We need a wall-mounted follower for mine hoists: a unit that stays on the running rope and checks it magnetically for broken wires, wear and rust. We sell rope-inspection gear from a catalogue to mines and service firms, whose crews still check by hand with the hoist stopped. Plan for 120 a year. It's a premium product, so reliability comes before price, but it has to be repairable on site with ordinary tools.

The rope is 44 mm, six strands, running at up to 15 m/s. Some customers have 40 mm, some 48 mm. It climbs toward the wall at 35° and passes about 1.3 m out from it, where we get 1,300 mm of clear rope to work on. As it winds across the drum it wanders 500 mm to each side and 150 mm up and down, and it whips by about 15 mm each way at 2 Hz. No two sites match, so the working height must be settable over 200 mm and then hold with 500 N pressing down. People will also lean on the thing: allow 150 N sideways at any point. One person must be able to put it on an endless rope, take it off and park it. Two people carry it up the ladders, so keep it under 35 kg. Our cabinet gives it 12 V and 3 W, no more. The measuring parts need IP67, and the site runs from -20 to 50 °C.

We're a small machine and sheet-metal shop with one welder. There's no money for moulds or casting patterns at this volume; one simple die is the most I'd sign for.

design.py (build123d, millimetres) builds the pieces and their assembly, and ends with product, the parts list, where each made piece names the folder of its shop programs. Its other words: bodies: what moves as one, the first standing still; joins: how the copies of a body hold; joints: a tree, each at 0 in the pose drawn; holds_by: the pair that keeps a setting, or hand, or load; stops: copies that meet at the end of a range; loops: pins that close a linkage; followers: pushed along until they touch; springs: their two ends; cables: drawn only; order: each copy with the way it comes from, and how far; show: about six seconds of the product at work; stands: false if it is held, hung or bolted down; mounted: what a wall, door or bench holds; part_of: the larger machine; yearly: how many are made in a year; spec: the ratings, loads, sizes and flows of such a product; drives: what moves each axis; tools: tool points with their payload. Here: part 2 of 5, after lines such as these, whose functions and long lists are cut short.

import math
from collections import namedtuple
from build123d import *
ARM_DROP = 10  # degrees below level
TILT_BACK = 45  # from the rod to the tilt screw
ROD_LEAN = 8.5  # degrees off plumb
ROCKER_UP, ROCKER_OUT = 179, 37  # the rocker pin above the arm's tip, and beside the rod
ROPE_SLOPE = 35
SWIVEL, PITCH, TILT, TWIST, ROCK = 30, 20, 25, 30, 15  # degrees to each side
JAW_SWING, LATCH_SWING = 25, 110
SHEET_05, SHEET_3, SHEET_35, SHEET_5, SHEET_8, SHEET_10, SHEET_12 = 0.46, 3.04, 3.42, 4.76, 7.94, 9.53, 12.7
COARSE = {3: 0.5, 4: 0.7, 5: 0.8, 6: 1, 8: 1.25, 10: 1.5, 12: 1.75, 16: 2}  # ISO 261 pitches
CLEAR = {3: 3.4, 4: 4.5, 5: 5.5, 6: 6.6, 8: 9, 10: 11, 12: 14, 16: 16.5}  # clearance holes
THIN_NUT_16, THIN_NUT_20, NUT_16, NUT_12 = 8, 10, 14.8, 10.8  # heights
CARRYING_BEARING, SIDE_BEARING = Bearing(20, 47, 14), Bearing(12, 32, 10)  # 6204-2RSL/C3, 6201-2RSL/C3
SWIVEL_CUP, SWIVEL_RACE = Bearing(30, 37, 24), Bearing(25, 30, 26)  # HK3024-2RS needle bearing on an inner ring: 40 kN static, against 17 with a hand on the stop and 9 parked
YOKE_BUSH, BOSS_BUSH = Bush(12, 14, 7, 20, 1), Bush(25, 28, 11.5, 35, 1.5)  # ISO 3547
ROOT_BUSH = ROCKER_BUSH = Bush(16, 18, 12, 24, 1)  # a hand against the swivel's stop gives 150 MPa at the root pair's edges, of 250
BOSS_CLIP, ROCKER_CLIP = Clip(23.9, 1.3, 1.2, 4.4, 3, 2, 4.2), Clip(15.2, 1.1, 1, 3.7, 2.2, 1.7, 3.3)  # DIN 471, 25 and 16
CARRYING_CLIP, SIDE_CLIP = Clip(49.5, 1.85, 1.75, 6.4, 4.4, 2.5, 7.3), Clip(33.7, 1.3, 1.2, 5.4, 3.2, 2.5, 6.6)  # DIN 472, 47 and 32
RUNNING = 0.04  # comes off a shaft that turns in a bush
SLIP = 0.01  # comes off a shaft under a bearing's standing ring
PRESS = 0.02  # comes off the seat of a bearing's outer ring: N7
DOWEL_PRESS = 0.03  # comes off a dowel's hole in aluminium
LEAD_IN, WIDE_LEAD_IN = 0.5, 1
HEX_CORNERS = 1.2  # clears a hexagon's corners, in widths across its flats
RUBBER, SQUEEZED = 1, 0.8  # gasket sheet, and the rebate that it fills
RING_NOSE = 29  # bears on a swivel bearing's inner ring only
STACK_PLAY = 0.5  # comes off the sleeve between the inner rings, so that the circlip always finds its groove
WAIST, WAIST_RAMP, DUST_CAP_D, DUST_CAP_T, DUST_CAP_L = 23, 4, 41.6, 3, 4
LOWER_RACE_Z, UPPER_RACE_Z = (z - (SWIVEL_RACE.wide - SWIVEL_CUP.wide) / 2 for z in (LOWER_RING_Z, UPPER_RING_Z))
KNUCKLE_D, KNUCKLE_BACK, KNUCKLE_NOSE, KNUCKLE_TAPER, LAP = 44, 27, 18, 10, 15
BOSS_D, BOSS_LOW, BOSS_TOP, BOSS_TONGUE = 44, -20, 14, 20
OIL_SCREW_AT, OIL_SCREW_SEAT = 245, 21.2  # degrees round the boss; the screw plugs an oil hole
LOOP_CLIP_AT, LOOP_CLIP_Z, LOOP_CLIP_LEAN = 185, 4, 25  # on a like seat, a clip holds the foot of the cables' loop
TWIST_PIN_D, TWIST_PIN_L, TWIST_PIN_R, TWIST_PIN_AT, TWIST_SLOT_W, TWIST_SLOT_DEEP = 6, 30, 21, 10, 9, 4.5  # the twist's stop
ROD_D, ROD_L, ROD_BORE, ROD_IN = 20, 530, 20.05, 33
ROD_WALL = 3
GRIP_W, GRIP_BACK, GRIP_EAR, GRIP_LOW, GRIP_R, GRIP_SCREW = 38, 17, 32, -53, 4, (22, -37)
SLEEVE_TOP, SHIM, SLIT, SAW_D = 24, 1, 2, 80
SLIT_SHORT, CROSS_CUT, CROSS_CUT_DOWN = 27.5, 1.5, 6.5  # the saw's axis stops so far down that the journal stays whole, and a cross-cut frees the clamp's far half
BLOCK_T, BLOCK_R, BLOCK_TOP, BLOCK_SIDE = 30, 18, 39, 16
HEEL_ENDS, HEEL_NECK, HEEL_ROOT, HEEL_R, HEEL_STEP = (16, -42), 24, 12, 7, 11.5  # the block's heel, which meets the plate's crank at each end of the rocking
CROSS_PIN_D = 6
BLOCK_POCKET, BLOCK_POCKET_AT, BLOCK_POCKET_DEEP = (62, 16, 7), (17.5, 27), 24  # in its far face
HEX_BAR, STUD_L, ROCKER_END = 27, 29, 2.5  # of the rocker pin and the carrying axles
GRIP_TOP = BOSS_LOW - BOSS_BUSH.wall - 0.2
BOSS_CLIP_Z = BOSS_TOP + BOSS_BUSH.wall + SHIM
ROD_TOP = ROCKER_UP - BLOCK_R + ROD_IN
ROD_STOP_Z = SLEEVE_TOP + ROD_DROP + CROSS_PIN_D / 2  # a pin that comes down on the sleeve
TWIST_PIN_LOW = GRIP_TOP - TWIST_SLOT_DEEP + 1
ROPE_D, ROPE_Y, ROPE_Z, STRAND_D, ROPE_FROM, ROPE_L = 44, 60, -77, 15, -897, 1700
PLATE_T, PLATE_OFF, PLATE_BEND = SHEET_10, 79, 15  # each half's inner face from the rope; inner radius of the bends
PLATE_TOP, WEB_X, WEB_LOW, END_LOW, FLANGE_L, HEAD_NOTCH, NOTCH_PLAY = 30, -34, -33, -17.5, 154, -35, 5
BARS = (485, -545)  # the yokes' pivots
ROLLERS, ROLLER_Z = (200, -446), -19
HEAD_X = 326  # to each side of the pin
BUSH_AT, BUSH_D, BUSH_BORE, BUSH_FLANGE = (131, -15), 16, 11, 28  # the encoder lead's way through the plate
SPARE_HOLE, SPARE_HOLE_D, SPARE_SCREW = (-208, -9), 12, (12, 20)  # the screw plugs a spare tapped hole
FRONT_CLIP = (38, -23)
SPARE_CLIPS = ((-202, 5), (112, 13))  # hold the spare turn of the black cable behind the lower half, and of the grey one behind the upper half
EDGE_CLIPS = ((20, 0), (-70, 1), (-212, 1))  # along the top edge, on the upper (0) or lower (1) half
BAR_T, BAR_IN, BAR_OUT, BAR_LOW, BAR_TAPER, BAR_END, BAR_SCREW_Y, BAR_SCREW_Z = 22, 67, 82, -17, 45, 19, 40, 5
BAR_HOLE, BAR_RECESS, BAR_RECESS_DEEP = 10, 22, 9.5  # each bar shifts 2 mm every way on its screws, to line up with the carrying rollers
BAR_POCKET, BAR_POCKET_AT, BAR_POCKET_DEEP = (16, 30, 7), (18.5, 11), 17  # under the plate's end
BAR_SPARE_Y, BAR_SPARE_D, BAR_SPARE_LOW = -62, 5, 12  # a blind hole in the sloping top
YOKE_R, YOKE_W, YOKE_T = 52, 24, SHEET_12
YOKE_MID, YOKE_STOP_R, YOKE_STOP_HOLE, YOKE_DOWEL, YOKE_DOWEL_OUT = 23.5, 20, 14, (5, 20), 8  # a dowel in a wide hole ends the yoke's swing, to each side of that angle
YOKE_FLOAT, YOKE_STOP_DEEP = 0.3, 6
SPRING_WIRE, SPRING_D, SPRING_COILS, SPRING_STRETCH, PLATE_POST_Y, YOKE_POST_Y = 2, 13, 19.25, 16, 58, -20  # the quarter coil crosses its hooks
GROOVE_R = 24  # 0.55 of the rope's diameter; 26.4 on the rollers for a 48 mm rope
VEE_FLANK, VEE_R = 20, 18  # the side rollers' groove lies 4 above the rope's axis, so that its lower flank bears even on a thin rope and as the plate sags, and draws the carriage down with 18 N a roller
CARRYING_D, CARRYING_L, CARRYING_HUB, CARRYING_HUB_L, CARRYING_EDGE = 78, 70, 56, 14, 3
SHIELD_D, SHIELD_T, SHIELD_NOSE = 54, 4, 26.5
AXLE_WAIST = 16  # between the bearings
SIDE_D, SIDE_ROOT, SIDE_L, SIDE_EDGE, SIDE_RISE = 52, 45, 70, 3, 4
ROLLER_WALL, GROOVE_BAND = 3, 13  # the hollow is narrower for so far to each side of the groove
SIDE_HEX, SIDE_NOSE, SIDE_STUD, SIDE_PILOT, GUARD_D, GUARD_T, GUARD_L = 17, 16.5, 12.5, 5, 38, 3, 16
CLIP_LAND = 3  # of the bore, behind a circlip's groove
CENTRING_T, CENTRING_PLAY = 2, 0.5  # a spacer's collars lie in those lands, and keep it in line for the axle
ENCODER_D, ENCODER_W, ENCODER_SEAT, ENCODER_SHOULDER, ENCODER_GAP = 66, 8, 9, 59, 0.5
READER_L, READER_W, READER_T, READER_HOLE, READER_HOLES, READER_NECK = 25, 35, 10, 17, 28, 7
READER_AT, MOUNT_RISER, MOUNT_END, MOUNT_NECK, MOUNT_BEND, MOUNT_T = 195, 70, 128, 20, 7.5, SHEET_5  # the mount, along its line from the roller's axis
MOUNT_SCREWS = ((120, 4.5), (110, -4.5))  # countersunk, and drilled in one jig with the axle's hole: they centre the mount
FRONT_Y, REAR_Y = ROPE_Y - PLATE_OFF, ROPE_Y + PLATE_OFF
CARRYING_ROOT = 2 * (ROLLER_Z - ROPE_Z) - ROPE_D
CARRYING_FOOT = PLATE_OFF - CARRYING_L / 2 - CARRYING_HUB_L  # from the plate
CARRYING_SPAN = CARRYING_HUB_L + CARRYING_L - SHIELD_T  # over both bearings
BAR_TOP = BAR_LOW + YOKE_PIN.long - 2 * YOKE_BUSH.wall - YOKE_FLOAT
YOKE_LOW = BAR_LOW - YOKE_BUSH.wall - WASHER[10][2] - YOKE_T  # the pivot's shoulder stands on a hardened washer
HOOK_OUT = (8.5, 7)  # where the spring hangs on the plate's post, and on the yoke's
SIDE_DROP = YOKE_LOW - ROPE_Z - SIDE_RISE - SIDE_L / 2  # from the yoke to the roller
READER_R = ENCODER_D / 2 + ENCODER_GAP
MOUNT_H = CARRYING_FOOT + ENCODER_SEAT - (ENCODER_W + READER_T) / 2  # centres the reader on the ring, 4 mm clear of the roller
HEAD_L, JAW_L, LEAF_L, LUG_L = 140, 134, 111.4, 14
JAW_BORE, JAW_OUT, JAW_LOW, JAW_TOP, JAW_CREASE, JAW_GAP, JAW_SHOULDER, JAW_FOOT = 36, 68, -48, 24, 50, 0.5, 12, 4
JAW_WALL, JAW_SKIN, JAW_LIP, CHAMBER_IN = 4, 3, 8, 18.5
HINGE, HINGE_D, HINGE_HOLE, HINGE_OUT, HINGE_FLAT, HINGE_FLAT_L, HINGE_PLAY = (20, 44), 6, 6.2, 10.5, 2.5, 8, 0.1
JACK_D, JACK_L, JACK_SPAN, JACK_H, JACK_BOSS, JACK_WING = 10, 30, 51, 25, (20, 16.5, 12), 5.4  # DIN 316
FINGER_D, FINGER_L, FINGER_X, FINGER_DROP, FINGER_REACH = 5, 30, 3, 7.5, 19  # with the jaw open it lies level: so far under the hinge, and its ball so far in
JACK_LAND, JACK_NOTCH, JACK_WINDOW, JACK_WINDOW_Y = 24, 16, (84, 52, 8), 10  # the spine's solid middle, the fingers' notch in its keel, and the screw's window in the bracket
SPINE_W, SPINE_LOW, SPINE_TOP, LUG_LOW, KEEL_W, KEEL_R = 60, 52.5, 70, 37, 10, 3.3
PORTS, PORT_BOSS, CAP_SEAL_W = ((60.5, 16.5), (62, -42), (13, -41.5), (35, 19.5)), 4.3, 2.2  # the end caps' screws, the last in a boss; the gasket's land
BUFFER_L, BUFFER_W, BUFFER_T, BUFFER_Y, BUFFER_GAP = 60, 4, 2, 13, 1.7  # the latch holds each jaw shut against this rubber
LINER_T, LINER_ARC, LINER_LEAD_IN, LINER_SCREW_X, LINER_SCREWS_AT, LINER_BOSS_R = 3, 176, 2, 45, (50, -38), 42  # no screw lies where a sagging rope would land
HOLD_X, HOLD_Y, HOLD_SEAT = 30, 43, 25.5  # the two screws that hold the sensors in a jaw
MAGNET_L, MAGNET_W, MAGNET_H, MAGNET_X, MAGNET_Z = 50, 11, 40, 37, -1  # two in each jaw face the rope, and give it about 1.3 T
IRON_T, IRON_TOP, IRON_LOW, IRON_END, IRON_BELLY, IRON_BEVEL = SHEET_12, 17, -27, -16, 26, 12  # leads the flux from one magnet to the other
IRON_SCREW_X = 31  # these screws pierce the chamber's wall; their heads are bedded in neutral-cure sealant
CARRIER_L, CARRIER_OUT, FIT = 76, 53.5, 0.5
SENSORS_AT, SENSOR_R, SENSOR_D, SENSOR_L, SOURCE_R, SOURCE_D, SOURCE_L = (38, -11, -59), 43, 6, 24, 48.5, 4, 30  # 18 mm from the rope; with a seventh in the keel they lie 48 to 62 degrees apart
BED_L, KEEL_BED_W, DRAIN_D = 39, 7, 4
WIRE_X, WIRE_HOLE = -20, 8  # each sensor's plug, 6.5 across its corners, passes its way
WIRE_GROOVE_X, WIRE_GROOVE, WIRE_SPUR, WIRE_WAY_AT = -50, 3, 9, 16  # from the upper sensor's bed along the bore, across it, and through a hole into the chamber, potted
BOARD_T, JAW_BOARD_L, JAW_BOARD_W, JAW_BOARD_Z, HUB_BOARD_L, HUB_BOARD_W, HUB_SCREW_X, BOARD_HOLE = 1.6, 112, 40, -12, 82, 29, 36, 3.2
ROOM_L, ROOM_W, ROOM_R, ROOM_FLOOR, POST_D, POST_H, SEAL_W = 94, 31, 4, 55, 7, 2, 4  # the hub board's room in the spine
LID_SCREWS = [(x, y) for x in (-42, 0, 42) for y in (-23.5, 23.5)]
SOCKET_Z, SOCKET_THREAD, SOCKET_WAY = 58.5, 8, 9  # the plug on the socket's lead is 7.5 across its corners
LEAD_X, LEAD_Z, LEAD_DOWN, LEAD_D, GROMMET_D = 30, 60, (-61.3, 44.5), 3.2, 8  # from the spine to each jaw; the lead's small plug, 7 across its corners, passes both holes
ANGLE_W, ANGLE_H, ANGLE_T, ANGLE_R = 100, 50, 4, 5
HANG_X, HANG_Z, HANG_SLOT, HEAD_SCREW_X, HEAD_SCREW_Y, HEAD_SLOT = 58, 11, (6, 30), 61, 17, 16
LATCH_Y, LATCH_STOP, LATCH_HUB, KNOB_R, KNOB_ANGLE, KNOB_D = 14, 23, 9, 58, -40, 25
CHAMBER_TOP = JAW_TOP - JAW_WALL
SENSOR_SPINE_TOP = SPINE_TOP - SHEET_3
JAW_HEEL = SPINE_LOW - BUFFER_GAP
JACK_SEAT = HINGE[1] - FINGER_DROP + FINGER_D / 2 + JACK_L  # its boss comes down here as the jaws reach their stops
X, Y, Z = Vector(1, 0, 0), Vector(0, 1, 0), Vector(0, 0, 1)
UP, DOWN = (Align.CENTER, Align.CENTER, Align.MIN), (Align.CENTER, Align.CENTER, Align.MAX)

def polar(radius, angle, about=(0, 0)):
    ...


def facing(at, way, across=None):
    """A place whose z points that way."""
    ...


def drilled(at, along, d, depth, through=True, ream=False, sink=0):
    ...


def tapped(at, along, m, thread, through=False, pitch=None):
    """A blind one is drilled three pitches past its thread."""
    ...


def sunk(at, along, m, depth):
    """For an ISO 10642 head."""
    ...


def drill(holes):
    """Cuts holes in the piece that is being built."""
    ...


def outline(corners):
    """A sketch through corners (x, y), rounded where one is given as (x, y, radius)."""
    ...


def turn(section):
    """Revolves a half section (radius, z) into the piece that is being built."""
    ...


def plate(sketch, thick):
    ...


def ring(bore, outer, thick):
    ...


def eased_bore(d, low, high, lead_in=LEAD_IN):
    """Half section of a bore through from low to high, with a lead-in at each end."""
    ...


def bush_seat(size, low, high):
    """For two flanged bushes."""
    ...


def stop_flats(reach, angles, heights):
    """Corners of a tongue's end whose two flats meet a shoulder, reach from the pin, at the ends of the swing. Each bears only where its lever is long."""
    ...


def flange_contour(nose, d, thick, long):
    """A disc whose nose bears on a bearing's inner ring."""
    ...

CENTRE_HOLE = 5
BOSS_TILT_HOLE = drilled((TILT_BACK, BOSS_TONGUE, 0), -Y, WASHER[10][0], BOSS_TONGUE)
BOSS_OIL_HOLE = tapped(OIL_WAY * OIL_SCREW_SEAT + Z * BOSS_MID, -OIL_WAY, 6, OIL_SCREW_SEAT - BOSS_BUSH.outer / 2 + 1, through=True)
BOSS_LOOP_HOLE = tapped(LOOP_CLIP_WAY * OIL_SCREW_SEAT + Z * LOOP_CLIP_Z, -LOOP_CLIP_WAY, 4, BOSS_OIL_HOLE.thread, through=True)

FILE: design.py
BOSS_PIN_HOLE = drilled((*polar(TWIST_PIN_R, TWIST_PIN_AT), BOSS_LOW), Z, TWIST_PIN_D - DOWEL_PRESS, TWIST_PIN_LOW + TWIST_PIN_L + 1.7 - BOSS_LOW, through=False, ream=True)


def boss_plan():
    with BuildSketch(mode=Mode.PRIVATE) as sketch:
        Circle(BOSS_D / 2)
        Rectangle(TILT_BACK + LAP, BOSS_TONGUE, align=(Align.MIN, Align.MIN))
        fillet(sketch.vertices().sort_by_distance((BOSS_D / 2 - 12, BOSS_TONGUE, 0))[0], 10)
        with Locations(*[Rot(0, 0, angle) * Pos(OIL_SCREW_SEAT, 0) for angle in (OIL_SCREW_AT, LOOP_CLIP_AT)]):
            Rectangle(BOSS_D, BOSS_D, align=(Align.MIN, Align.CENTER), mode=Mode.SUBTRACT)  # seats of the oil screw and the clip
    return sketch.sketch


def boss_relief():
    """What is cut off the tongue's end; the two flats that are left stop the tilt."""
    pose = ARM_DROP - ROD_LEAN
    corners = stop_flats(LAP, (pose + TILT, pose - TILT), (BOSS_TOP + 1, BOSS_LOW - 1))
    return outline([(TILT_BACK + x, z) for x, z in [(2 * LAP, BOSS_TOP + 1), *corners, (2 * LAP, BOSS_LOW - 1)]])


def make_rod_boss():
    with BuildPart() as piece:
        extrude(Plane.XY.offset(BOSS_LOW) * boss_plan(), BOSS_TOP - BOSS_LOW)
        extrude(Plane.XZ * boss_relief(), BOSS_D, both=True, mode=Mode.SUBTRACT)
        revolve(Plane.XZ * bush_seat(BOSS_BUSH, BOSS_LOW, BOSS_TOP), Axis.Z, mode=Mode.SUBTRACT)
        with BuildSketch(Plane.XY.offset(BOSS_LOW)):
            add(boss_fillet())
        extrude(amount=BOSS_TOP - BOSS_LOW)
        drill([BOSS_TILT_HOLE, BOSS_OIL_HOLE, BOSS_LOOP_HOLE, BOSS_PIN_HOLE])
    return piece.part


BOSS_CORNER = 5


def boss_fillet():
    """The cutter's radius between barrel and tongue."""
    centre = (math.sqrt((BOSS_D / 2 + BOSS_CORNER) ** 2 - BOSS_CORNER**2), -BOSS_CORNER)
    with BuildSketch(mode=Mode.PRIVATE) as sketch:
        add(outline([(0, 0), centre, (centre[0], 0)]))
        Circle(BOSS_D / 2 - 1, mode=Mode.SUBTRACT)
        with Locations(centre):
            Circle(BOSS_CORNER, mode=Mode.SUBTRACT)
    return sketch.sketch


SLEEVE_HOLES = [drilled((GRIP_SCREW[0], GRIP_W / 2, GRIP_SCREW[1]), -Y, CLEAR[8], GRIP_W / 2), tapped((GRIP_SCREW[0], 0, GRIP_SCREW[1]), -Y, 8, GRIP_W / 2, through=True)]
SAW_X = 2 + SAW_D / 2  # the slitting saw's line
JOURNAL_D, BOSS_CLIP_TOP = BOSS_BUSH.bore - RUNNING, BOSS_CLIP_Z + BOSS_CLIP.thick


def grip_plan():
    with BuildSketch(mode=Mode.PRIVATE) as sketch:
        with Locations(((GRIP_EAR - GRIP_BACK) / 2, 0)):
            RectangleRounded(GRIP_EAR + GRIP_BACK, GRIP_W, GRIP_R)
    return sketch.sketch


def twist_slot():
    """The stop pin's way in the top of the clamp."""
    half = TWIST - math.degrees((TWIST_SLOT_W - TWIST_PIN_D) / 2 / TWIST_PIN_R)
    with BuildSketch(mode=Mode.PRIVATE) as sketch:
        with BuildLine(mode=Mode.PRIVATE):
            arc = CenterArc((0, 0), TWIST_PIN_R, TWIST_PIN_AT - half, 2 * half)
        SlotArc(arc, TWIST_SLOT_W)
    return sketch.sketch


def make_rod_sleeve():
    journal, groove, clip_top = JOURNAL_D / 2, BOSS_CLIP.groove / 2, BOSS_CLIP_TOP
    with BuildPart() as piece:
        extrude(Plane.XY.offset(GRIP_LOW) * grip_plan(), GRIP_TOP - GRIP_LOW)
        turn([(0, GRIP_TOP), (journal, GRIP_TOP), (journal, clip_top - BOSS_CLIP.slot), (groove, clip_top - BOSS_CLIP.slot), (groove, clip_top), (journal, clip_top),
              (journal, SLEEVE_TOP - LEAD_IN), (journal - LEAD_IN, SLEEVE_TOP), (0, SLEEVE_TOP)])
        drill([drilled((0, 0, SLEEVE_TOP), -Z, ROD_BORE, SLEEVE_TOP - GRIP_LOW, sink=ROD_BORE + 2 * LEAD_IN), *SLEEVE_HOLES])
        extrude(Plane.XY.offset(GRIP_TOP) * twist_slot(), TWIST_SLOT_DEEP, dir=-Z, mode=Mode.SUBTRACT)
        with BuildSketch(Plane.XZ):
            with Locations((SAW_X, (GRIP_TOP - SLIT_SHORT + GRIP_LOW) / 2)):
                SlotCenterToCenter(GRIP_TOP - SLIT_SHORT - GRIP_LOW, SAW_D, rotation=90)
        extrude(amount=SLIT / 2, both=True, mode=Mode.SUBTRACT)
        with Locations((0, 0, GRIP_TOP - CROSS_CUT_DOWN)):
            Box(4 * GRIP_EAR, GRIP_W, CROSS_CUT, align=(Align.CENTER, Align.MIN, Align.MAX), mode=Mode.SUBTRACT)
    return piece.part


ROD_HOLES = [drilled((0, -ROD_D / 2, z), Y, CROSS_PIN_D, ROD_D) for z in (-ROD_IN / 2, ROD_STOP_Z - ROD_TOP)]


def make_rod():
    with BuildPart() as piece:
        with BuildSketch():
            Circle(ROD_D / 2)
            Circle(ROD_D / 2 - ROD_WALL, mode=Mode.SUBTRACT)
        extrude(amount=-ROD_L)
        drill(ROD_HOLES)
    return piece.part


BLOCK_PIN_HOLE = drilled((ROCKER_OUT, -BLOCK_T / 2, ROD_IN / 2 - BLOCK_R), Y, CROSS_PIN_D, BLOCK_T)


def block_side(heel):
    """Its front is round about the pin, to clear the plate's bend; behind that stands the heel."""
    far, crank = ROCKER_OUT + BLOCK_SIDE, 180 + ROPE_SLOPE - ROD_LEAN
    back = [(-BLOCK_R, HEEL_NECK, HEEL_R), *stop_flats(-WEB_X, (crank - ROCK, crank + ROCK), HEEL_ENDS), (HEEL_ROOT, -BLOCK_R, HEEL_R)] if heel else [(-BLOCK_R, -BLOCK_R, BLOCK_R)]
    return Plane.XZ * outline([(far, -BLOCK_R, 3), (far, BLOCK_TOP, 3), (-BLOCK_R, BLOCK_TOP, 3), *back])


def block_pocket():
    with BuildSketch(Plane.XZ.offset(-BLOCK_T / 2), mode=Mode.PRIVATE) as sketch:
        with Locations(BLOCK_POCKET_AT):
            RectangleRounded(*BLOCK_POCKET)
    return sketch.sketch


def make_rocker_block():
    with BuildPart() as piece:
        extrude(block_side(heel=False), BLOCK_T / 2, both=True)
        extrude(Pos(0, BLOCK_T / 2, 0) * block_side(heel=True), BLOCK_T - HEEL_STEP, dir=-Y)
        extrude(block_pocket(), BLOCK_POCKET_DEEP, dir=-Y, mode=Mode.SUBTRACT)
        revolve(bush_seat(ROCKER_BUSH, -BLOCK_T / 2, BLOCK_T / 2), Axis.Y, mode=Mode.SUBTRACT)
        drill([drilled((ROCKER_OUT, 0, -BLOCK_R), Z, ROD_BORE, ROD_IN, sink=ROD_BORE + 2 * LEAD_IN), BLOCK_PIN_HOLE])
    return piece.part


def hex_shaft(across, contour):
    """Turned from hexagon bar, which stays wherever the contour (radius, z) lies outside it."""
    with BuildPart() as piece:
        turn([(0, contour[0][1]), *contour, (0, contour[-1][1])])
        with BuildSketch():
            RegularPolygon(across / 2, 6, major_radius=False)
        extrude(amount=max(abs(z) for _, z in contour), both=True, mode=Mode.INTERSECT)
    return piece.part


def plate_stud():
    """The M16 end that goes through the carriage plate."""
    return [(6.5, -STUD_L), (8, 1.5 - STUD_L), (8, 0), (HEX_CORNERS * HEX_BAR / 2, 0)]


ROCKER_CLIP_Z = BLOCK_T / 2 + ROCKER_BUSH.wall + 0.1 - FRONT_Y


def rocker_pin_contour():
    journal, groove, collar = (ROCKER_BUSH.bore - RUNNING) / 2, ROCKER_CLIP.groove / 2, -FRONT_Y - BLOCK_T / 2 - ROCKER_BUSH.wall
    behind = ROCKER_CLIP_Z + ROCKER_CLIP.thick
    return [*plate_stud(), (HEX_CORNERS * HEX_BAR / 2, collar), (journal, collar), (journal, behind - ROCKER_CLIP.slot), (groove, behind - ROCKER_CLIP.slot), (groove, behind),
            (journal, behind), (journal, behind + ROCKER_END - LEAD_IN), (journal - LEAD_IN, behind + ROCKER_END)]


def make_rocker_pin():
    return hex_shaft(HEX_BAR, rocker_pin_contour())


# ================================================================ carriage
FLANGES = (BARS[0] - BAR_T / 2, BARS[1] + BAR_T / 2)  # the outer faces of the plate's bent ends
BEND_OUT = PLATE_BEND + PLATE_T
NOTCH_X = (HEAD_X - HEAD_L / 2 - NOTCH_PLAY, HEAD_X + HEAD_L / 2 + NOTCH_PLAY)
MOUNT_PLACES = [polar(along, READER_AT, polar(across, READER_AT - 90, (ROLLERS[0], ROLLER_Z))) for along, across in MOUNT_SCREWS]
HALF_Y = (FRONT_Y - PLATE_T / 2, REAR_Y + PLATE_T / 2)
SPARE_CLIP_HOLES = [tapped((SPARE_CLIPS[0][0], REAR_Y + PLATE_T, SPARE_CLIPS[0][1]), -Y, 4, PLATE_T, through=True),
                    tapped((SPARE_CLIPS[1][0], FRONT_Y, SPARE_CLIPS[1][1]), -Y, 4, 6.7)._replace(depth=7.8)]  # blind, with a bottoming tap
CARRIAGE_HOLES = [
    drilled((0, FRONT_Y - PLATE_T, 0), Y, CLEAR[16], PLATE_T),
    *[tapped((x, FRONT_Y - PLATE_T, z), Y, m, PLATE_T, through=True) for (x, z), m in ((SPARE_SCREW, 5), (FRONT_CLIP, 4))],
    *[drilled((x, y - PLATE_T / 2, ROLLER_Z), Y, CLEAR[16], PLATE_T) for x, y in zip(ROLLERS, HALF_Y)],
    *[sunk((x, FRONT_Y - PLATE_T, z), Y, 4, PLATE_T) for x, z in MOUNT_PLACES],
    drilled((BUSH_AT[0], FRONT_Y - PLATE_T, BUSH_AT[1]), Y, BUSH_D, PLATE_T),
    drilled((SPARE_HOLE[0], REAR_Y, SPARE_HOLE[1]), Y, SPARE_HOLE_D, PLATE_T),
    *SPARE_CLIP_HOLES,
    *[tapped((way * HEAD_X + x, y, HANG_Z), -way * Y, 10, PLATE_T, through=True) for way, y in ((1, FRONT_Y), (-1, REAR_Y)) for x in (-HANG_X, HANG_X)],
    *[tapped((x, ROPE_Y + y, BAR_SCREW_Z), -way * X, 6, PLATE_T, through=True) for way, x in zip((1, -1), FLANGES) for y in (-BAR_SCREW_Y, BAR_SCREW_Y)],
    *[tapped((x - way * PLATE_T / 2, ROPE_Y - way * PLATE_POST_Y, END_LOW), Z, 5, 10) for way, x in zip((1, -1), FLANGES)],
    *[tapped((x, HALF_Y[half], PLATE_TOP), -Z, 4, 9) for x, half in EDGE_CLIPS],
]


def upper_half(start, end):
    """The side of the plate's upper half, from start to end along the rope."""
    with BuildSketch(mode=Mode.PRIVATE) as sketch:
        add(outline([(start, PLATE_TOP), (start, WEB_LOW), (8, WEB_LOW, 120), (195, -97, 230), (NOTCH_X[0], -94, 5), (NOTCH_X[0], HEAD_NOTCH, 4), (NOTCH_X[1] + 6, HEAD_NOTCH, 4),
                     (NOTCH_X[1] + 10, -43, 3), (439, -40, 4), (439, END_LOW, 8), (end, END_LOW), (end, PLATE_TOP)]))
    return sketch.sketch


def lower_half(start, end):
    with BuildSketch(mode=Mode.PRIVATE) as sketch:
        add(outline([(start, PLATE_TOP), (start, WEB_LOW), (-115, WEB_LOW, 220), (-225, -86, 60), (-NOTCH_X[0], -88, 5), (-NOTCH_X[0], HEAD_NOTCH, 4), (-NOTCH_X[1], HEAD_NOTCH, 4),
                     (-NOTCH_X[1], -58, 5), (-462, -58, 15), (-492, END_LOW, 30), (end, END_LOW), (end, PLATE_TOP)]))
    return sketch.sketch


def make_carriage_plate():
    t, (top, bottom) = PLATE_T, FLANGES
    plan = outline([(top, FRONT_Y + FLANGE_L), (top, FRONT_Y - t, BEND_OUT), (WEB_X - t, FRONT_Y - t, BEND_OUT), (WEB_X - t, REAR_Y, PLATE_BEND), (bottom + t, REAR_Y, PLATE_BEND),
                    (bottom + t, REAR_Y - FLANGE_L), (bottom, REAR_Y - FLANGE_L), (bottom, REAR_Y + t, BEND_OUT), (WEB_X, REAR_Y + t, BEND_OUT), (WEB_X, FRONT_Y, PLATE_BEND),
                    (top - t, FRONT_Y, PLATE_BEND), (top - t, FRONT_Y + FLANGE_L)])
    with BuildPart() as piece:
        with BuildSketch(Plane.XZ):
            add(upper_half(WEB_X, top))
            add(lower_half(WEB_X, bottom))
        extrude(amount=2 * REAR_Y, both=True)
        extrude(plan, REAR_Y, both=True, mode=Mode.INTERSECT)  # cranked across the rope in the middle, and bent over it at each end
        drill(CARRIAGE_HOLES)
    return piece.part


BAR_HOLES = [drilled((BAR_RECESS_DEEP - BAR_T / 2, y, BAR_SCREW_Z), X, BAR_HOLE, BAR_T - BAR_RECESS_DEEP) for y in (-BAR_SCREW_Y, BAR_SCREW_Y)]
BAR_STOP_HOLE = drilled((0, YOKE_STOP_R, BAR_LOW), Z, YOKE_STOP_HOLE, YOKE_STOP_DEEP, through=False)
BAR_SPARE_HOLE = drilled((0, BAR_SPARE_Y, BAR_TOP), -Z, BAR_SPARE_D, BAR_TOP - BAR_SPARE_LOW, through=False)


def bar_pockets():
    with BuildSketch(Plane.YZ.offset(BAR_T / 2), mode=Mode.PRIVATE) as sketch:
        with Locations(*[(side * BAR_POCKET_AT[0], BAR_POCKET_AT[1]) for side in (-1, 1)]):
            RectangleRounded(*BAR_POCKET)
    return sketch.sketch


def make_cross_bar():
    with BuildPart() as piece:
        side = outline([(BAR_IN, BAR_LOW), (BAR_IN, BAR_TOP), (BAR_TAPER - BAR_OUT, BAR_TOP), (-BAR_OUT, BAR_END), (-BAR_OUT, BAR_LOW)])
        extrude(Plane.YZ * side, BAR_T / 2, both=True)
        extrude(bar_pockets(), BAR_POCKET_DEEP, dir=-X, mode=Mode.SUBTRACT)
        revolve(Plane.XZ * bush_seat(YOKE_BUSH, BAR_LOW, BAR_TOP), Axis.Z, mode=Mode.SUBTRACT)
        drill([*BAR_HOLES, *[drilled(hole.at, -X, BAR_RECESS, BAR_RECESS_DEEP) for hole in BAR_HOLES], BAR_STOP_HOLE, BAR_SPARE_HOLE])
    return piece.part


YOKE_DOWEL_HOLE = drilled((*polar(YOKE_STOP_R, 90 - YOKE_MID), YOKE_T), -Z, YOKE_DOWEL[0] - DOWEL_PRESS, YOKE_T, ream=True)
YOKE_POST_HOLE = tapped((YOKE_W / 2, YOKE_POST_Y, END_LOW - HOOK_OUT[0] - YOKE_LOW), -X, 5, 10)
YOKE_HOLES = [*[tapped((0, y, YOKE_T), -Z, 10, YOKE_T, through=True) for y in (-YOKE_R, 0, YOKE_R)], YOKE_DOWEL_HOLE, YOKE_POST_HOLE]


def yoke_sketch():
    with BuildSketch(mode=Mode.PRIVATE) as sketch:
        SlotCenterToCenter(2 * YOKE_R, YOKE_W, rotation=90)
    return sketch.sketch


def make_roller_yoke():
    with BuildPart() as piece:
        extrude(yoke_sketch(), YOKE_T)
        drill(YOKE_HOLES)
    return piece.part


def make_yoke_spring():
    return ring(SPRING_D - 2 * SPRING_WIRE, SPRING_D, SPRING_L)  # hooked over both posts


def roller_seat(bearing, clip):
    """From z = 0: a bearing's seat. The circlip behind it can give way, so that only the spacer is clamped."""
    seat, groove, behind = (bearing.outer - PRESS) / 2, clip.groove / 2, bearing.wide + clip.slot
    return [(seat + LEAD_IN, 0), (seat, LEAD_IN), (seat, bearing.wide), (groove, bearing.wide), (groove, behind), (seat, behind), (seat, behind + CLIP_LAND)]


def roller_hollows(seat, span, d, root, middle):
    """The steps of the hollow between the seats, as (radius, from, to)."""
    start, end = seat[-1][1], span - seat[-1][1]
    low, high = middle - GROOVE_BAND, min(middle + GROOVE_BAND, end)
    return [step for step in ((d / 2 - ROLLER_WALL, start, low), (root / 2 - ROLLER_WALL, low, high), (d / 2 - ROLLER_WALL, high, end)) if step[1] < step[2]]


def roller_bore(seat, span, hollows):
    return [*seat, *[(r, z) for r, *ends in hollows for z in ends], *[(r, span - z) for r, z in seat[::-1]]]


def roller(section, groove):
    with BuildPart() as piece:
        with BuildSketch(Plane.XZ):
            add(outline(section))
            add(groove, mode=Mode.SUBTRACT)
        revolve(axis=Axis.Z)
    return piece.part


CARRYING_TOP, CARRYING_MIDDLE, CARRYING_RECESS = CARRYING_HUB_L + CARRYING_L, CARRYING_HUB_L + CARRYING_L / 2, SHIELD_D + 1
CARRYING_SEAT, SIDE_SEAT = roller_seat(CARRYING_BEARING, CARRYING_CLIP), roller_seat(SIDE_BEARING, SIDE_CLIP)
CARRYING_HOLLOWS, SIDE_HOLLOWS = roller_hollows(CARRYING_SEAT, CARRYING_SPAN, CARRYING_D, CARRYING_ROOT, CARRYING_MIDDLE), roller_hollows(SIDE_SEAT, SIDE_L, SIDE_D, SIDE_ROOT, SIDE_L / 2)
CARRYING_BORE, SIDE_BORE = roller_bore(CARRYING_SEAT, CARRYING_SPAN, CARRYING_HOLLOWS), roller_bore(SIDE_SEAT, SIDE_L, SIDE_HOLLOWS)


def carrying_contour():
    """From the hub to the recess for the grease shield."""
    r, hub = CARRYING_D / 2, (CARRYING_HUB - RUNNING) / 2
    return [(hub - LEAD_IN, 0), (hub, LEAD_IN), (hub, ENCODER_SEAT), (ENCODER_SHOULDER / 2, ENCODER_SEAT), (ENCODER_SHOULDER / 2, CARRYING_HUB_L), (r, CARRYING_HUB_L, CARRYING_EDGE),
            (r, CARRYING_TOP, CARRYING_EDGE), (CARRYING_RECESS / 2, CARRYING_TOP), (CARRYING_RECESS / 2, CARRYING_SPAN)]


def make_carrying_roller():
    with BuildSketch() as groove:
        with Locations((CARRYING_ROOT / 2 + GROOVE_R, CARRYING_MIDDLE)):
            Circle(GROOVE_R)
    return roller(CARRYING_BORE[::-1] + carrying_contour(), groove.sketch)


def side_groove():
    """A shallow vee with a round root, from just outside the rim."""
    rim, apex = SIDE_D / 2 + 0.3, SIDE_ROOT / 2 + VEE_R - VEE_R / math.cos(math.radians(VEE_FLANK))
    half = (rim - apex) / math.tan(math.radians(VEE_FLANK))
    return [(rim, SIDE_L / 2 - half), (apex, SIDE_L / 2, VEE_R), (rim, SIDE_L / 2 + half)]


def make_side_roller():
    return roller([*SIDE_BORE, (SIDE_D / 2, SIDE_L, SIDE_EDGE), (SIDE_D / 2, 0, SIDE_EDGE)], outline(side_groove()))


AXLE_NUT_Z = CARRYING_FOOT + CARRYING_SPAN + SHIELD_T
AXLE_END = AXLE_NUT_Z + THIN_NUT_16 + 1.5


def axle_waist():
    seat, low, high = (CARRYING_BEARING.bore - SLIP) / 2, CARRYING_FOOT + CARRYING_BEARING.wide + 1, CARRYING_FOOT + CARRYING_SPAN - CARRYING_BEARING.wide - 1
    return [(seat, low), (AXLE_WAIST / 2, low + WAIST_RAMP), (AXLE_WAIST / 2, high - WAIST_RAMP), (seat, high)]


def carrying_axle_contour():
    seat, end = (CARRYING_BEARING.bore - SLIP) / 2, AXLE_NUT_Z - 2.5
    return [*plate_stud(), (HEX_CORNERS * HEX_BAR / 2, CARRYING_FOOT - 2), (SHIELD_NOSE / 2, CARRYING_FOOT - 2), (SHIELD_NOSE / 2, CARRYING_FOOT), (seat, CARRYING_FOOT), *axle_waist(),
            (seat, end - LEAD_IN), (seat - LEAD_IN, end), (6.5, end), (6.5, end + 3), (8, end + 3), (8, AXLE_END - 1.5), (6.5, AXLE_END)]


def make_carrying_axle():
    with BuildPart() as piece:
        add(hex_shaft(HEX_BAR, carrying_axle_contour()))
        with Locations((0, 0, AXLE_END)):
            Cone(0, CENTRE_HOLE / 2, CENTRE_HOLE / 2, align=DOWN, mode=Mode.SUBTRACT)
    return piece.part


SIDE_AXLE_END = SIDE_DROP + SIDE_L + SIDE_PILOT
SIDE_AXLE_TAP = tapped((0, 0, SIDE_AXLE_END), -Z, 6, 12)


def side_axle_contour():
    seat = (SIDE_BEARING.bore - SLIP) / 2
    return [(4, -SIDE_STUD), (5, 1 - SIDE_STUD), (5, -2.5), (3.9, -2.5), (3.9, 0), (HEX_CORNERS * SIDE_HEX / 2, 0), (HEX_CORNERS * SIDE_HEX / 2, SIDE_DROP - 1), (SIDE_NOSE / 2, SIDE_DROP - 1),
            (SIDE_NOSE / 2, SIDE_DROP), (seat, SIDE_DROP), (seat, SIDE_AXLE_END - LEAD_IN), (seat - LEAD_IN, SIDE_AXLE_END)]


def make_side_axle():
    with BuildPart() as piece:
        add(hex_shaft(SIDE_HEX, side_axle_contour()))
        drill([SIDE_AXLE_TAP])
    return piece.part


Spacer = namedtuple("Spacer", "bore d long collar end")  # end: its length outside each collar
CARRYING_SPACER, SIDE_SPACER = (Spacer(bearing.bore + 0.5, d, span - 2 * bearing.wide, bearing.outer - 2 * CENTRING_PLAY, clip.slot + (CLIP_LAND - CENTRING_T) / 2)
                                for bearing, clip, d, span in ((CARRYING_BEARING, CARRYING_CLIP, 26, CARRYING_SPAN), (SIDE_BEARING, SIDE_CLIP, 17, SIDE_L)))
SWIVEL_SLEEVE = Spacer(SWIVEL_RACE.bore + 0.5, RING_NOSE, UPPER_RACE_Z - LOWER_RACE_Z - SWIVEL_RACE.wide - STACK_PLAY, SWIVEL_CUP.outer - 2 * CENTRING_PLAY, 0.5)


def spacer(size):
    r, collar = size.d / 2, size.collar / 2
    half = [(r, 0), (r, size.end), (collar, size.end), (collar, size.end + CENTRING_T), (r, size.end + CENTRING_T)]
    with BuildPart() as piece:
        turn([(0, 0), *half, *[(x, size.long - z) for x, z in half[::-1]], (0, size.long)])
        revolve(Plane.XZ * eased_bore(size.bore, 0, size.long), Axis.Z, mode=Mode.SUBTRACT)
    return piece.part


def make_carrying_spacer():
    return spacer(CARRYING_SPACER)


def make_side_spacer():
    return spacer(SIDE_SPACER)


def make_swivel_sleeve():
    return spacer(SWIVEL_SLEEVE)  # its collars keep the cups from creeping into the tube


SHIELD_CONTOUR, SHIELD_BORE = flange_contour(SHIELD_NOSE, SHIELD_D, SHIELD_T - 1, SHIELD_T), CARRYING_BEARING.bore + 0.2
GUARD_CONTOUR = flange_contour(SIDE_NOSE, GUARD_D, GUARD_T, GUARD_L)
GUARD_PILOT = [(SIDE_BEARING.bore / 2 + 0.1, 0), (SIDE_BEARING.bore / 2 + 0.1, SIDE_PILOT + 1), (CLEAR[6] / 2, SIDE_PILOT + 1)]


def make_grease_shield():
    with BuildPart() as piece:
        turn([(SHIELD_BORE / 2, 0), *SHIELD_CONTOUR, (SHIELD_BORE / 2, SHIELD_T)])
    return piece.part


def make_roller_guard():
    with BuildPart() as piece:
        turn([*GUARD_CONTOUR, (CLEAR[6] / 2, GUARD_L), *GUARD_PILOT[::-1]])
    return piece.part


MOUNT_HOLES = [*[tapped((READER_R + READER_HOLE, y, MOUNT_H), -Z, 3, MOUNT_T, through=True) for y in (-READER_HOLES / 2, READER_HOLES / 2)],
               *[tapped((x, y, MOUNT_T), -Z, 4, MOUNT_T, through=True) for x, y in MOUNT_SCREWS]]


def mount_sketch(end):
    half = [(end, MOUNT_NECK / 2, 3), (READER_R + READER_L, MOUNT_NECK / 2, 3), (READER_R + READER_L, READER_W / 2 + 1, 3), (READER_R + 4, READER_W / 2 + 1, 3)]
    return outline(half + [(x, -y, r) for x, y, r in half[::-1]])


def make_reader_mount():
    t, r = MOUNT_T, MOUNT_BEND
    with BuildPart() as piece:
        section = outline([(0, MOUNT_H), (MOUNT_RISER + t, MOUNT_H, r + t), (MOUNT_RISER + t, t, r), (MOUNT_END, t), (MOUNT_END, 0), (MOUNT_RISER, 0, r + t), (MOUNT_RISER, MOUNT_H - t, r), (0, MOUNT_H - t)])
        extrude(Plane.XZ * section, READER_W, both=True)
        extrude(mount_sketch(MOUNT_END), MOUNT_H, mode=Mode.INTERSECT)
        drill(MOUNT_HOLES)
    return piece.part


# ================================================================ heads
def hang_slots():
    """In the bracket's upright leg, as (x, z); they set the head's height over the rope."""
    with BuildSketch(mode=Mode.PRIVATE) as sketch:
        with Locations(*[(x, sum(HANG_SLOT) / 2 - ROPE_Z - SPINE_TOP) for x in (-HANG_X, HANG_X)]):
            SlotCenterToCenter(HANG_SLOT[1] - HANG_SLOT[0], CLEAR[10], rotation=90)
    return sketch.sketch


def head_slots():
    """In its flat leg; they centre the head on the rope."""
    with BuildSketch(mode=Mode.PRIVATE) as sketch:
        with Locations(*[(x, PLATE_OFF - HEAD_SCREW_Y) for x in (-HEAD_SCREW_X, HEAD_SCREW_X)]):
            SlotCenterToCenter(HEAD_SLOT, CLEAR[6], rotation=90)
    return sketch.sketch


def make_head_bracket():
    with BuildPart() as piece:
        section = outline([(0, 0), (0, ANGLE_H), (ANGLE_T, ANGLE_H), (ANGLE_T, ANGLE_T), (ANGLE_W, ANGLE_T), (ANGLE_W, 0)])
        extrude(Plane.YZ * section, HEAD_L / 2, both=True)
        fillet(piece.edges().filter_by(Axis.Y).group_by(Axis.Z)[-1], ANGLE_R)
        extrude(Plane.XZ * hang_slots(), ANGLE_T, dir=Y, mode=Mode.SUBTRACT)
        extrude(head_slots(), ANGLE_T, mode=Mode.SUBTRACT)
    return piece.part


def jack_window():
    """Leaves room for the head's shift."""
    with BuildSketch(mode=Mode.PRIVATE) as sketch:
        with Locations((0, PLATE_OFF - JACK_WINDOW_Y)):
            RectangleRounded(*JACK_WINDOW)
    return sketch.sketch


def make_magnetizer_bracket():
    with BuildPart() as piece:
        add(make_head_bracket())
        extrude(jack_window(), ANGLE_T, mode=Mode.SUBTRACT)
    return piece.part

def spine_holes(top):
    return [*[tapped((x, HEAD_SCREW_Y, top), -Z, 6, 13) for x in (-HEAD_SCREW_X, HEAD_SCREW_X)],
            *[drilled((end * HEAD_L / 2, side * HINGE[0], HINGE[1]), -end * X, HINGE_HOLE, LUG_L) for end in (-1, 1) for side in (-1, 1)]]


def spine_bays():
    """The rooms of the jaws' leaves, between the lugs and beside the keel."""
    x = HEAD_L / 2 - LUG_L
    return [outline([(-x, side * SPINE_W), (-x, side * KEEL_W / 2, KEEL_R), (x, side * KEEL_W / 2, KEEL_R), (x, side * SPINE_W)]) for side in (-1, 1)]


def spine_plan():
    with BuildSketch(mode=Mode.PRIVATE) as sketch:
        RectangleRounded(HEAD_L, SPINE_W, 2)
    return sketch.sketch


def spine(top):
    with BuildPart() as piece:
        extrude(Plane.XY.offset(LUG_LOW) * spine_plan(), top - LUG_LOW)
        for bay in spine_bays():
            extrude(bay, SPINE_LOW, mode=Mode.SUBTRACT)
        drill(spine_holes(top))
    return piece.part


def spine_room():
    with BuildSketch(mode=Mode.PRIVATE) as sketch:
        RectangleRounded(ROOM_L, ROOM_W, ROOM_R)
    return sketch.sketch


DRAIN_HOLES = [drilled((end * x, 0, ROOM_FLOOR), -Z, DRAIN_D, ROOM_FLOOR - LUG_LOW) for end in (-1, 1) for x in (JACK_LAND / 2 + ROOM_R, ROOM_L / 2 - ROOM_R)]
JACK_HOLE = tapped((0, 0, JACK_SEAT), -Z, JACK_D, JACK_SEAT - SPINE_LOW, through=True)


def spine_wells():
    with BuildSketch(mode=Mode.PRIVATE) as sketch:
        with Locations(*[(end * (ROOM_L + JACK_LAND) / 4, 0) for end in (-1, 1)]):
            RectangleRounded((ROOM_L - JACK_LAND) / 2, ROOM_W, ROOM_R)
    return sketch.sketch


def finger_notch():
    with BuildSketch(mode=Mode.PRIVATE) as sketch:
        SlotOverall(SPINE_W / 2, JACK_NOTCH, rotation=90)
    return sketch.sketch


def make_magnet_spine():
    with BuildPart() as piece:
        add(spine(SPINE_TOP))
        extrude(Plane.XY.offset(JACK_SEAT) * spine_room(), SPINE_TOP, mode=Mode.SUBTRACT)
        extrude(Plane.XY.offset(ROOM_FLOOR) * spine_wells(), SPINE_TOP, mode=Mode.SUBTRACT)  # empty
        extrude(finger_notch(), SPINE_LOW, mode=Mode.SUBTRACT)
        drill([*DRAIN_HOLES, JACK_HOLE])
    return piece.part


SENSOR_SPINE_HOLES = [
    *[tapped((x, y, SENSOR_SPINE_TOP), -Z, 3, 6.5) for x, y in LID_SCREWS],
    *[tapped((x, 0, ROOM_FLOOR + POST_H), -Z, 3, 6) for x in (-HUB_SCREW_X, HUB_SCREW_X)],
    tapped((HEAD_L / 2, 0, SOCKET_Z), -X, 12, SOCKET_THREAD + 1.5, pitch=1),
    drilled((HEAD_L / 2, 0, SOCKET_Z), -X, SOCKET_WAY, (HEAD_L - ROOM_L) / 2 + 1, through=False),
    *[drilled((-side * LEAD_X, side * SPINE_W / 2, LEAD_Z), -side * Y, GROMMET_D, (SPINE_W - ROOM_W) / 2) for side in (-1, 1)],
]


def keel_bed():
    with BuildSketch(mode=Mode.PRIVATE) as sketch:
        SlotOverall(BED_L, KEEL_BED_W)
    return sketch.sketch


def seal_seat():
    with BuildSketch(mode=Mode.PRIVATE) as sketch:
        RectangleRounded(ROOM_L + 2 * SEAL_W, ROOM_W + 2 * SEAL_W, ROOM_R + SEAL_W)
    return sketch.sketch


def make_sensor_spine():
    with BuildPart() as piece:
        add(spine(SENSOR_SPINE_TOP))
        extrude(Plane.XY.offset(ROOM_FLOOR) * spine_room(), SPINE_TOP, mode=Mode.SUBTRACT)
        extrude(Plane.XY.offset(SENSOR_R - SENSOR_D / 2) * keel_bed(), SPINE_TOP, mode=Mode.SUBTRACT)
        extrude(Plane.XY.offset(SENSOR_SPINE_TOP - SQUEEZED) * seal_seat(), SQUEEZED, mode=Mode.SUBTRACT)
        with Locations(*[(x, 0, ROOM_FLOOR) for x in (-HUB_SCREW_X, HUB_SCREW_X)]):
            Cylinder(POST_D / 2, POST_H, align=UP)
        drill(SENSOR_SPINE_HOLES)
    return piece.part


LID_HOLES = [sunk((x, y, SHEET_3), -Z, 3, SHEET_3) for x, y in LID_SCREWS]


def lid_sketch():
    with BuildSketch(mode=Mode.PRIVATE) as sketch:
        add(spine_plan())
        with Locations(*[(x, HEAD_SCREW_Y) for x in (-HEAD_SCREW_X, HEAD_SCREW_X)]):
            Circle(CLEAR[6] / 2, mode=Mode.SUBTRACT)
    return sketch.sketch


def make_spine_lid():
    with BuildPart() as piece:
        extrude(lid_sketch(), SHEET_3)
        drill(LID_HOLES)
    return piece.part


def make_lid_gasket():
    with BuildPart() as piece:
        with BuildSketch():
            add(seal_seat())
            offset(amount=-0.4)
            RectangleRounded(ROOM_L + 0.8, ROOM_W + 0.8, ROOM_R + 0.4, mode=Mode.SUBTRACT)
        extrude(amount=RUBBER)
    return piece.part


def chamber(inset=0.0):
    """The closed room in a jaw, as (y, z); what lies in it is inset all round but at the roof."""
    out, low = JAW_OUT - JAW_WALL - inset, JAW_LOW + JAW_WALL + inset
    with BuildSketch(mode=Mode.PRIVATE) as sketch:
        add(outline([(CHAMBER_IN + inset, low), (out - 11, low), (out, low + 12), (out, CHAMBER_TOP - 14), (out - 12, CHAMBER_TOP), (CHAMBER_IN + inset, CHAMBER_TOP)]))
        Circle(JAW_BORE + JAW_SKIN + inset, mode=Mode.SUBTRACT)
        with Locations(PORTS[-1], polar(LINER_BOSS_R, LINER_SCREWS_AT[1])):
            Circle(PORT_BOSS + inset, mode=Mode.SUBTRACT)
        fillet(sketch.vertices(), 1.5 if inset else 1)
    return sketch.sketch


def cap_seal(land):
    with BuildSketch(mode=Mode.PRIVATE) as sketch:
        add(chamber())
        offset(amount=land)
    return sketch.sketch


def jaw_section():
    """The jaws' aluminium extrusion. Its outer heel meets the spine when the jaw is open; the inner one bears the buffer."""
    rise = SPINE_LOW - HINGE[1]
    heel = polar(math.hypot(7, rise), math.degrees(math.atan2(rise, 7)) - JAW_SWING, HINGE)
    with BuildSketch(mode=Mode.PRIVATE) as sketch:
        add(outline([(JAW_GAP, JAW_LOW, JAW_LIP), (JAW_OUT, JAW_LOW, JAW_FOOT), (JAW_OUT, JAW_TOP, JAW_SHOULDER), (JAW_CREASE, JAW_TOP), heel, (BUFFER_Y + BUFFER_W / 2, JAW_HEEL),
                     (BUFFER_Y - BUFFER_W / 2, JAW_HEEL), (HINGE[0] - 11, JAW_BORE + 4, 1), (KEEL_W / 2 + 2, JAW_BORE + 3), (KEEL_W / 2 + 2, 0), (JAW_GAP, 0)]))
        Circle(JAW_BORE, mode=Mode.SUBTRACT)
        add(chamber(), mode=Mode.SUBTRACT)
        with Locations(HINGE):
            Circle(HINGE_HOLE / 2, mode=Mode.SUBTRACT)
    return sketch.sketch


def radial(angle):
    return Vector(0, *polar(1, angle))


SET_SEAT = HINGE[0] + 11
CAP_HOLES = [tapped((end * JAW_L / 2, y, z), -end * X, 3, 7) for end in (-1, 1) for y, z in PORTS]
SET_HOLE, SET_COUNTERBORE = tapped((0, SET_SEAT, HINGE[1]), -Y, 4, SET_SEAT - HINGE[0] - 2, through=True), drilled((0, SET_SEAT + 8, HINGE[1]), -Y, 6, 8, through=False)
JAW_HOLES = [
    SET_COUNTERBORE, SET_HOLE, *CAP_HOLES,
    *[tapped((x, LATCH_Y, JAW_LOW), Z, 4, 9) for x in (0, LATCH_STOP)],
    *[tapped(X * x + radial(a) * (JAW_BORE - 0.2), radial(a), 3, 6.2) for x in (-LINER_SCREW_X, LINER_SCREW_X) for a in LINER_SCREWS_AT],
]
IRON_SCREW_HOLES = [sunk((x, JAW_OUT, MAGNET_Z), -Y, 5, JAW_WALL) for x in (-IRON_SCREW_X, IRON_SCREW_X)]
HOLD_HOLES, HOLD_COUNTERBORE = [drilled((x, HOLD_Y, HOLD_SEAT), -Z, CLEAR[4], HOLD_SEAT - CHAMBER_TOP) for x in (-HOLD_X, HOLD_X)], 8
JAW_LEAD_HOLE = drilled((*LEAD_DOWN, JAW_TOP), -Z, GROMMET_D, JAW_WALL)
WIRE_WAY = drilled(X * WIRE_GROOVE_X + radial(WIRE_WAY_AT) * (JAW_BORE - 0.5), radial(WIRE_WAY_AT), WIRE_HOLE, JAW_SKIN + 1)
FINGER = Pos(FINGER_X, *HINGE) * Rot(-JAW_SWING, 0, 0) * facing((0, -FINGER_REACH, -FINGER_DROP), Y, X)  # at its ball, looking into the jaw
FINGER_WAY, FINGER_FREE = radial(-JAW_SWING), 9
FINGER_HOLE = drilled(FINGER.position + FINGER_WAY * FINGER_FREE, FINGER_WAY, FINGER_D - DOWEL_PRESS, FINGER_L - FINGER_D - FINGER_FREE + 1.5, through=False, ream=True)  # it is pressed home
JACK_TRAVEL = FINGER.position.Z + FINGER_D / 2 + JACK_L - JACK_SEAT
JACK_TURN = 360 * JACK_TRAVEL / COARSE[JACK_D]
UPPER_BED_AT = SENSORS_AT[0] + 0.6  # the upper sensor lies above the chamber, on the lower wall of a bed in the face of the bore
UPPER_BED = Plane((0, 0, 0), x_dir=X, z_dir=radial(UPPER_BED_AT))


def jaw(holes):
    with BuildPart() as piece:
        extrude(Plane.YZ * jaw_section(), JAW_L / 2, both=True)
        with Locations(*[(end * (LEAF_L + JAW_L) / 2, 0, JAW_TOP) for end in (-1, 1)]):
            Box(JAW_L, 2 * JAW_OUT, JAW_OUT, align=UP, mode=Mode.SUBTRACT)  # room for the spine's lugs
        for end in (-1, 1):  # rebates for the gaskets, so that the caps seat on metal
            extrude(Plane.YZ.offset(end * JAW_L / 2) * cap_seal(CAP_SEAL_W), SQUEEZED, dir=-end * X, mode=Mode.SUBTRACT)
        drill([*JAW_HOLES, *holes])
    return piece.part


def make_magnet_jaw():
    return jaw([*IRON_SCREW_HOLES, FINGER_HOLE])


def wire_groove():
    with BuildSketch(mode=Mode.PRIVATE) as sketch:
        with Locations((WIRE_GROOVE_X / 2, 0)):
            SlotCenterToCenter(-WIRE_GROOVE_X, KEEL_BED_W)
    return sketch.sketch


def wire_spur():
    with BuildSketch(mode=Mode.PRIVATE) as sketch:
        with Locations((WIRE_GROOVE_X, WIRE_SPUR / 2)):
            SlotCenterToCenter(WIRE_SPUR, KEEL_BED_W, rotation=90)
    return sketch.sketch


def make_sensor_jaw():
    with BuildPart() as piece:
        add(jaw([*HOLD_HOLES, *[drilled(hole.at, Z, HOLD_COUNTERBORE, JAW_OUT) for hole in HOLD_HOLES], JAW_LEAD_HOLE, WIRE_WAY]))
        extrude(UPPER_BED * keel_bed(), SOURCE_R + SOURCE_D / 2, mode=Mode.SUBTRACT)
        for sketch in (wire_groove(), wire_spur()):
            extrude(UPPER_BED * sketch, JAW_BORE + WIRE_GROOVE, mode=Mode.SUBTRACT)
    return piece.part


def cap_sketch():
    with BuildSketch(mode=Mode.PRIVATE) as sketch:
        add(outline([(JAW_GAP, JAW_LOW, JAW_LIP), (JAW_OUT, JAW_LOW, JAW_FOOT), (JAW_OUT, JAW_TOP, JAW_SHOULDER), (JAW_GAP, JAW_TOP)]))
        Circle(JAW_BORE, mode=Mode.SUBTRACT)
        with Locations(*PORTS):
            Circle(CLEAR[3] / 2, mode=Mode.SUBTRACT)
    return sketch.sketch


def make_end_cap():
    return plate(cap_sketch(), SHEET_3)


def make_cap_gasket():
    return plate(cap_seal(CAP_SEAL_W - 0.3), RUBBER)


LINER_HOLES = [sunk(X * x + radial(a) * (JAW_BORE - LINER_T), radial(a), 3, LINER_T) for x in (-LINER_SCREW_X, LINER_SCREW_X) for a in LINER_SCREWS_AT]


def make_liner():
    with BuildPart() as piece:  # leaves 11 mm of air round the rope
        with BuildSketch(Plane.XY.rotated((-LINER_ARC / 2, 0, 0))):
            with Locations((0, JAW_BORE - LINER_T / 2)):
                wall = Rectangle(HEAD_L, LINER_T)
            chamfer(wall.vertices().group_by(Axis.Y)[0], LINER_LEAD_IN)
        revolve(axis=Axis.X, revolution_arc=LINER_ARC)
        drill(LINER_HOLES)
    return piece.part


HINGE_L = HEAD_L + 2 * HINGE_OUT
HINGE_THREADS = ((0, HINGE_OUT - 0.5), (HINGE_L, HINGE_L - HINGE_OUT + 0.5))


def make_hinge_pin():
    with BuildPart() as piece:  # M6 at both ends
        Cylinder(HINGE_D / 2, HINGE_L, align=UP)
        chamfer(piece.edges().filter_by(GeomType.CIRCLE), LEAD_IN)
        with Locations((HINGE_FLAT + HINGE_D / 2, 0, HINGE_L / 2)):
            Box(HINGE_D, HINGE_D, HINGE_FLAT_L, mode=Mode.SUBTRACT)  # for the jaw's set screw
    return piece.part


IRON_L = 2 * MAGNET_X + MAGNET_L
IRON_HOLES = [tapped((x, MAGNET_Z, 0), Z, 5, IRON_T, through=True) for x in (-IRON_SCREW_X, IRON_SCREW_X)]


def iron_sketch():
    """Widest in the middle, where all the flux passes."""
    half = [(IRON_L / 2, IRON_TOP), (IRON_L / 2, IRON_END), (IRON_BELLY, IRON_LOW)]
    return outline(half + [(-x, y) for x, y in half[::-1]])


def make_back_iron():
    with BuildPart() as piece:
        extrude(iron_sketch(), IRON_T)
        chamfer(piece.edges().filter_by(Axis.X).group_by(Axis.Y)[-1].sort_by(Axis.Z)[0], IRON_BEVEL)  # fits under the chamber's sloping roof
        drill(IRON_HOLES)
    return piece.part


def make_sensor_carrier():
    with BuildPart() as piece:
        with BuildSketch(Plane.YZ):
            add(chamber(FIT))
            with Locations((CARRIER_OUT, 0)):
                Rectangle(JAW_OUT, 4 * JAW_OUT, align=(Align.MIN, Align.CENTER), mode=Mode.SUBTRACT)
        extrude(amount=CARRIER_L / 2, both=True)
        for angle in SENSORS_AT[1:]:  # a bed for each lower sensor, and a deeper one for the magnet behind it
            for radius, d, long in ((SENSOR_R, SENSOR_D, BED_L), (SOURCE_R, SOURCE_D, SOURCE_L + 0.6)):
                with BuildSketch(Plane.YZ):
                    with Locations(polar((radius + JAW_BORE) / 2, angle)):
                        SlotCenterToCenter(radius - JAW_BORE, d + 0.3, rotation=angle)
                extrude(amount=long / 2, both=True, mode=Mode.SUBTRACT)
            drill([drilled((WIRE_X, 0, polar(SENSOR_R, angle)[1]), Y, WIRE_HOLE, JAW_OUT)])
        for x in (-HOLD_X, HOLD_X):  # for heat-set inserts
            drill([drilled((x, HOLD_Y, CHAMBER_TOP), -Z, 5, 8), drilled((x, CARRIER_OUT, JAW_BOARD_Z), -Y, 4, 6)])
    return piece.part


JAW_BOARD_WIRE = (-WIRE_X, polar(SENSOR_R, SENSORS_AT[1])[1] - JAW_BOARD_Z)
JAW_SOCKET, SENSOR_SOCKETS = (52, -2), ((52, 11), (6, JAW_BOARD_WIRE[1]), (-WIRE_X, -14))  # keyed sockets on the boards; the first two face the jaw's open end
HUB_SOCKET, HUB_JAW_SOCKETS, HUB_SENSOR_SOCKET, PLUG_H = (33, 9), ((LEAD_X - 3, -9.5), (3 - LEAD_X, 9.5)), (-28, -7), 4.5
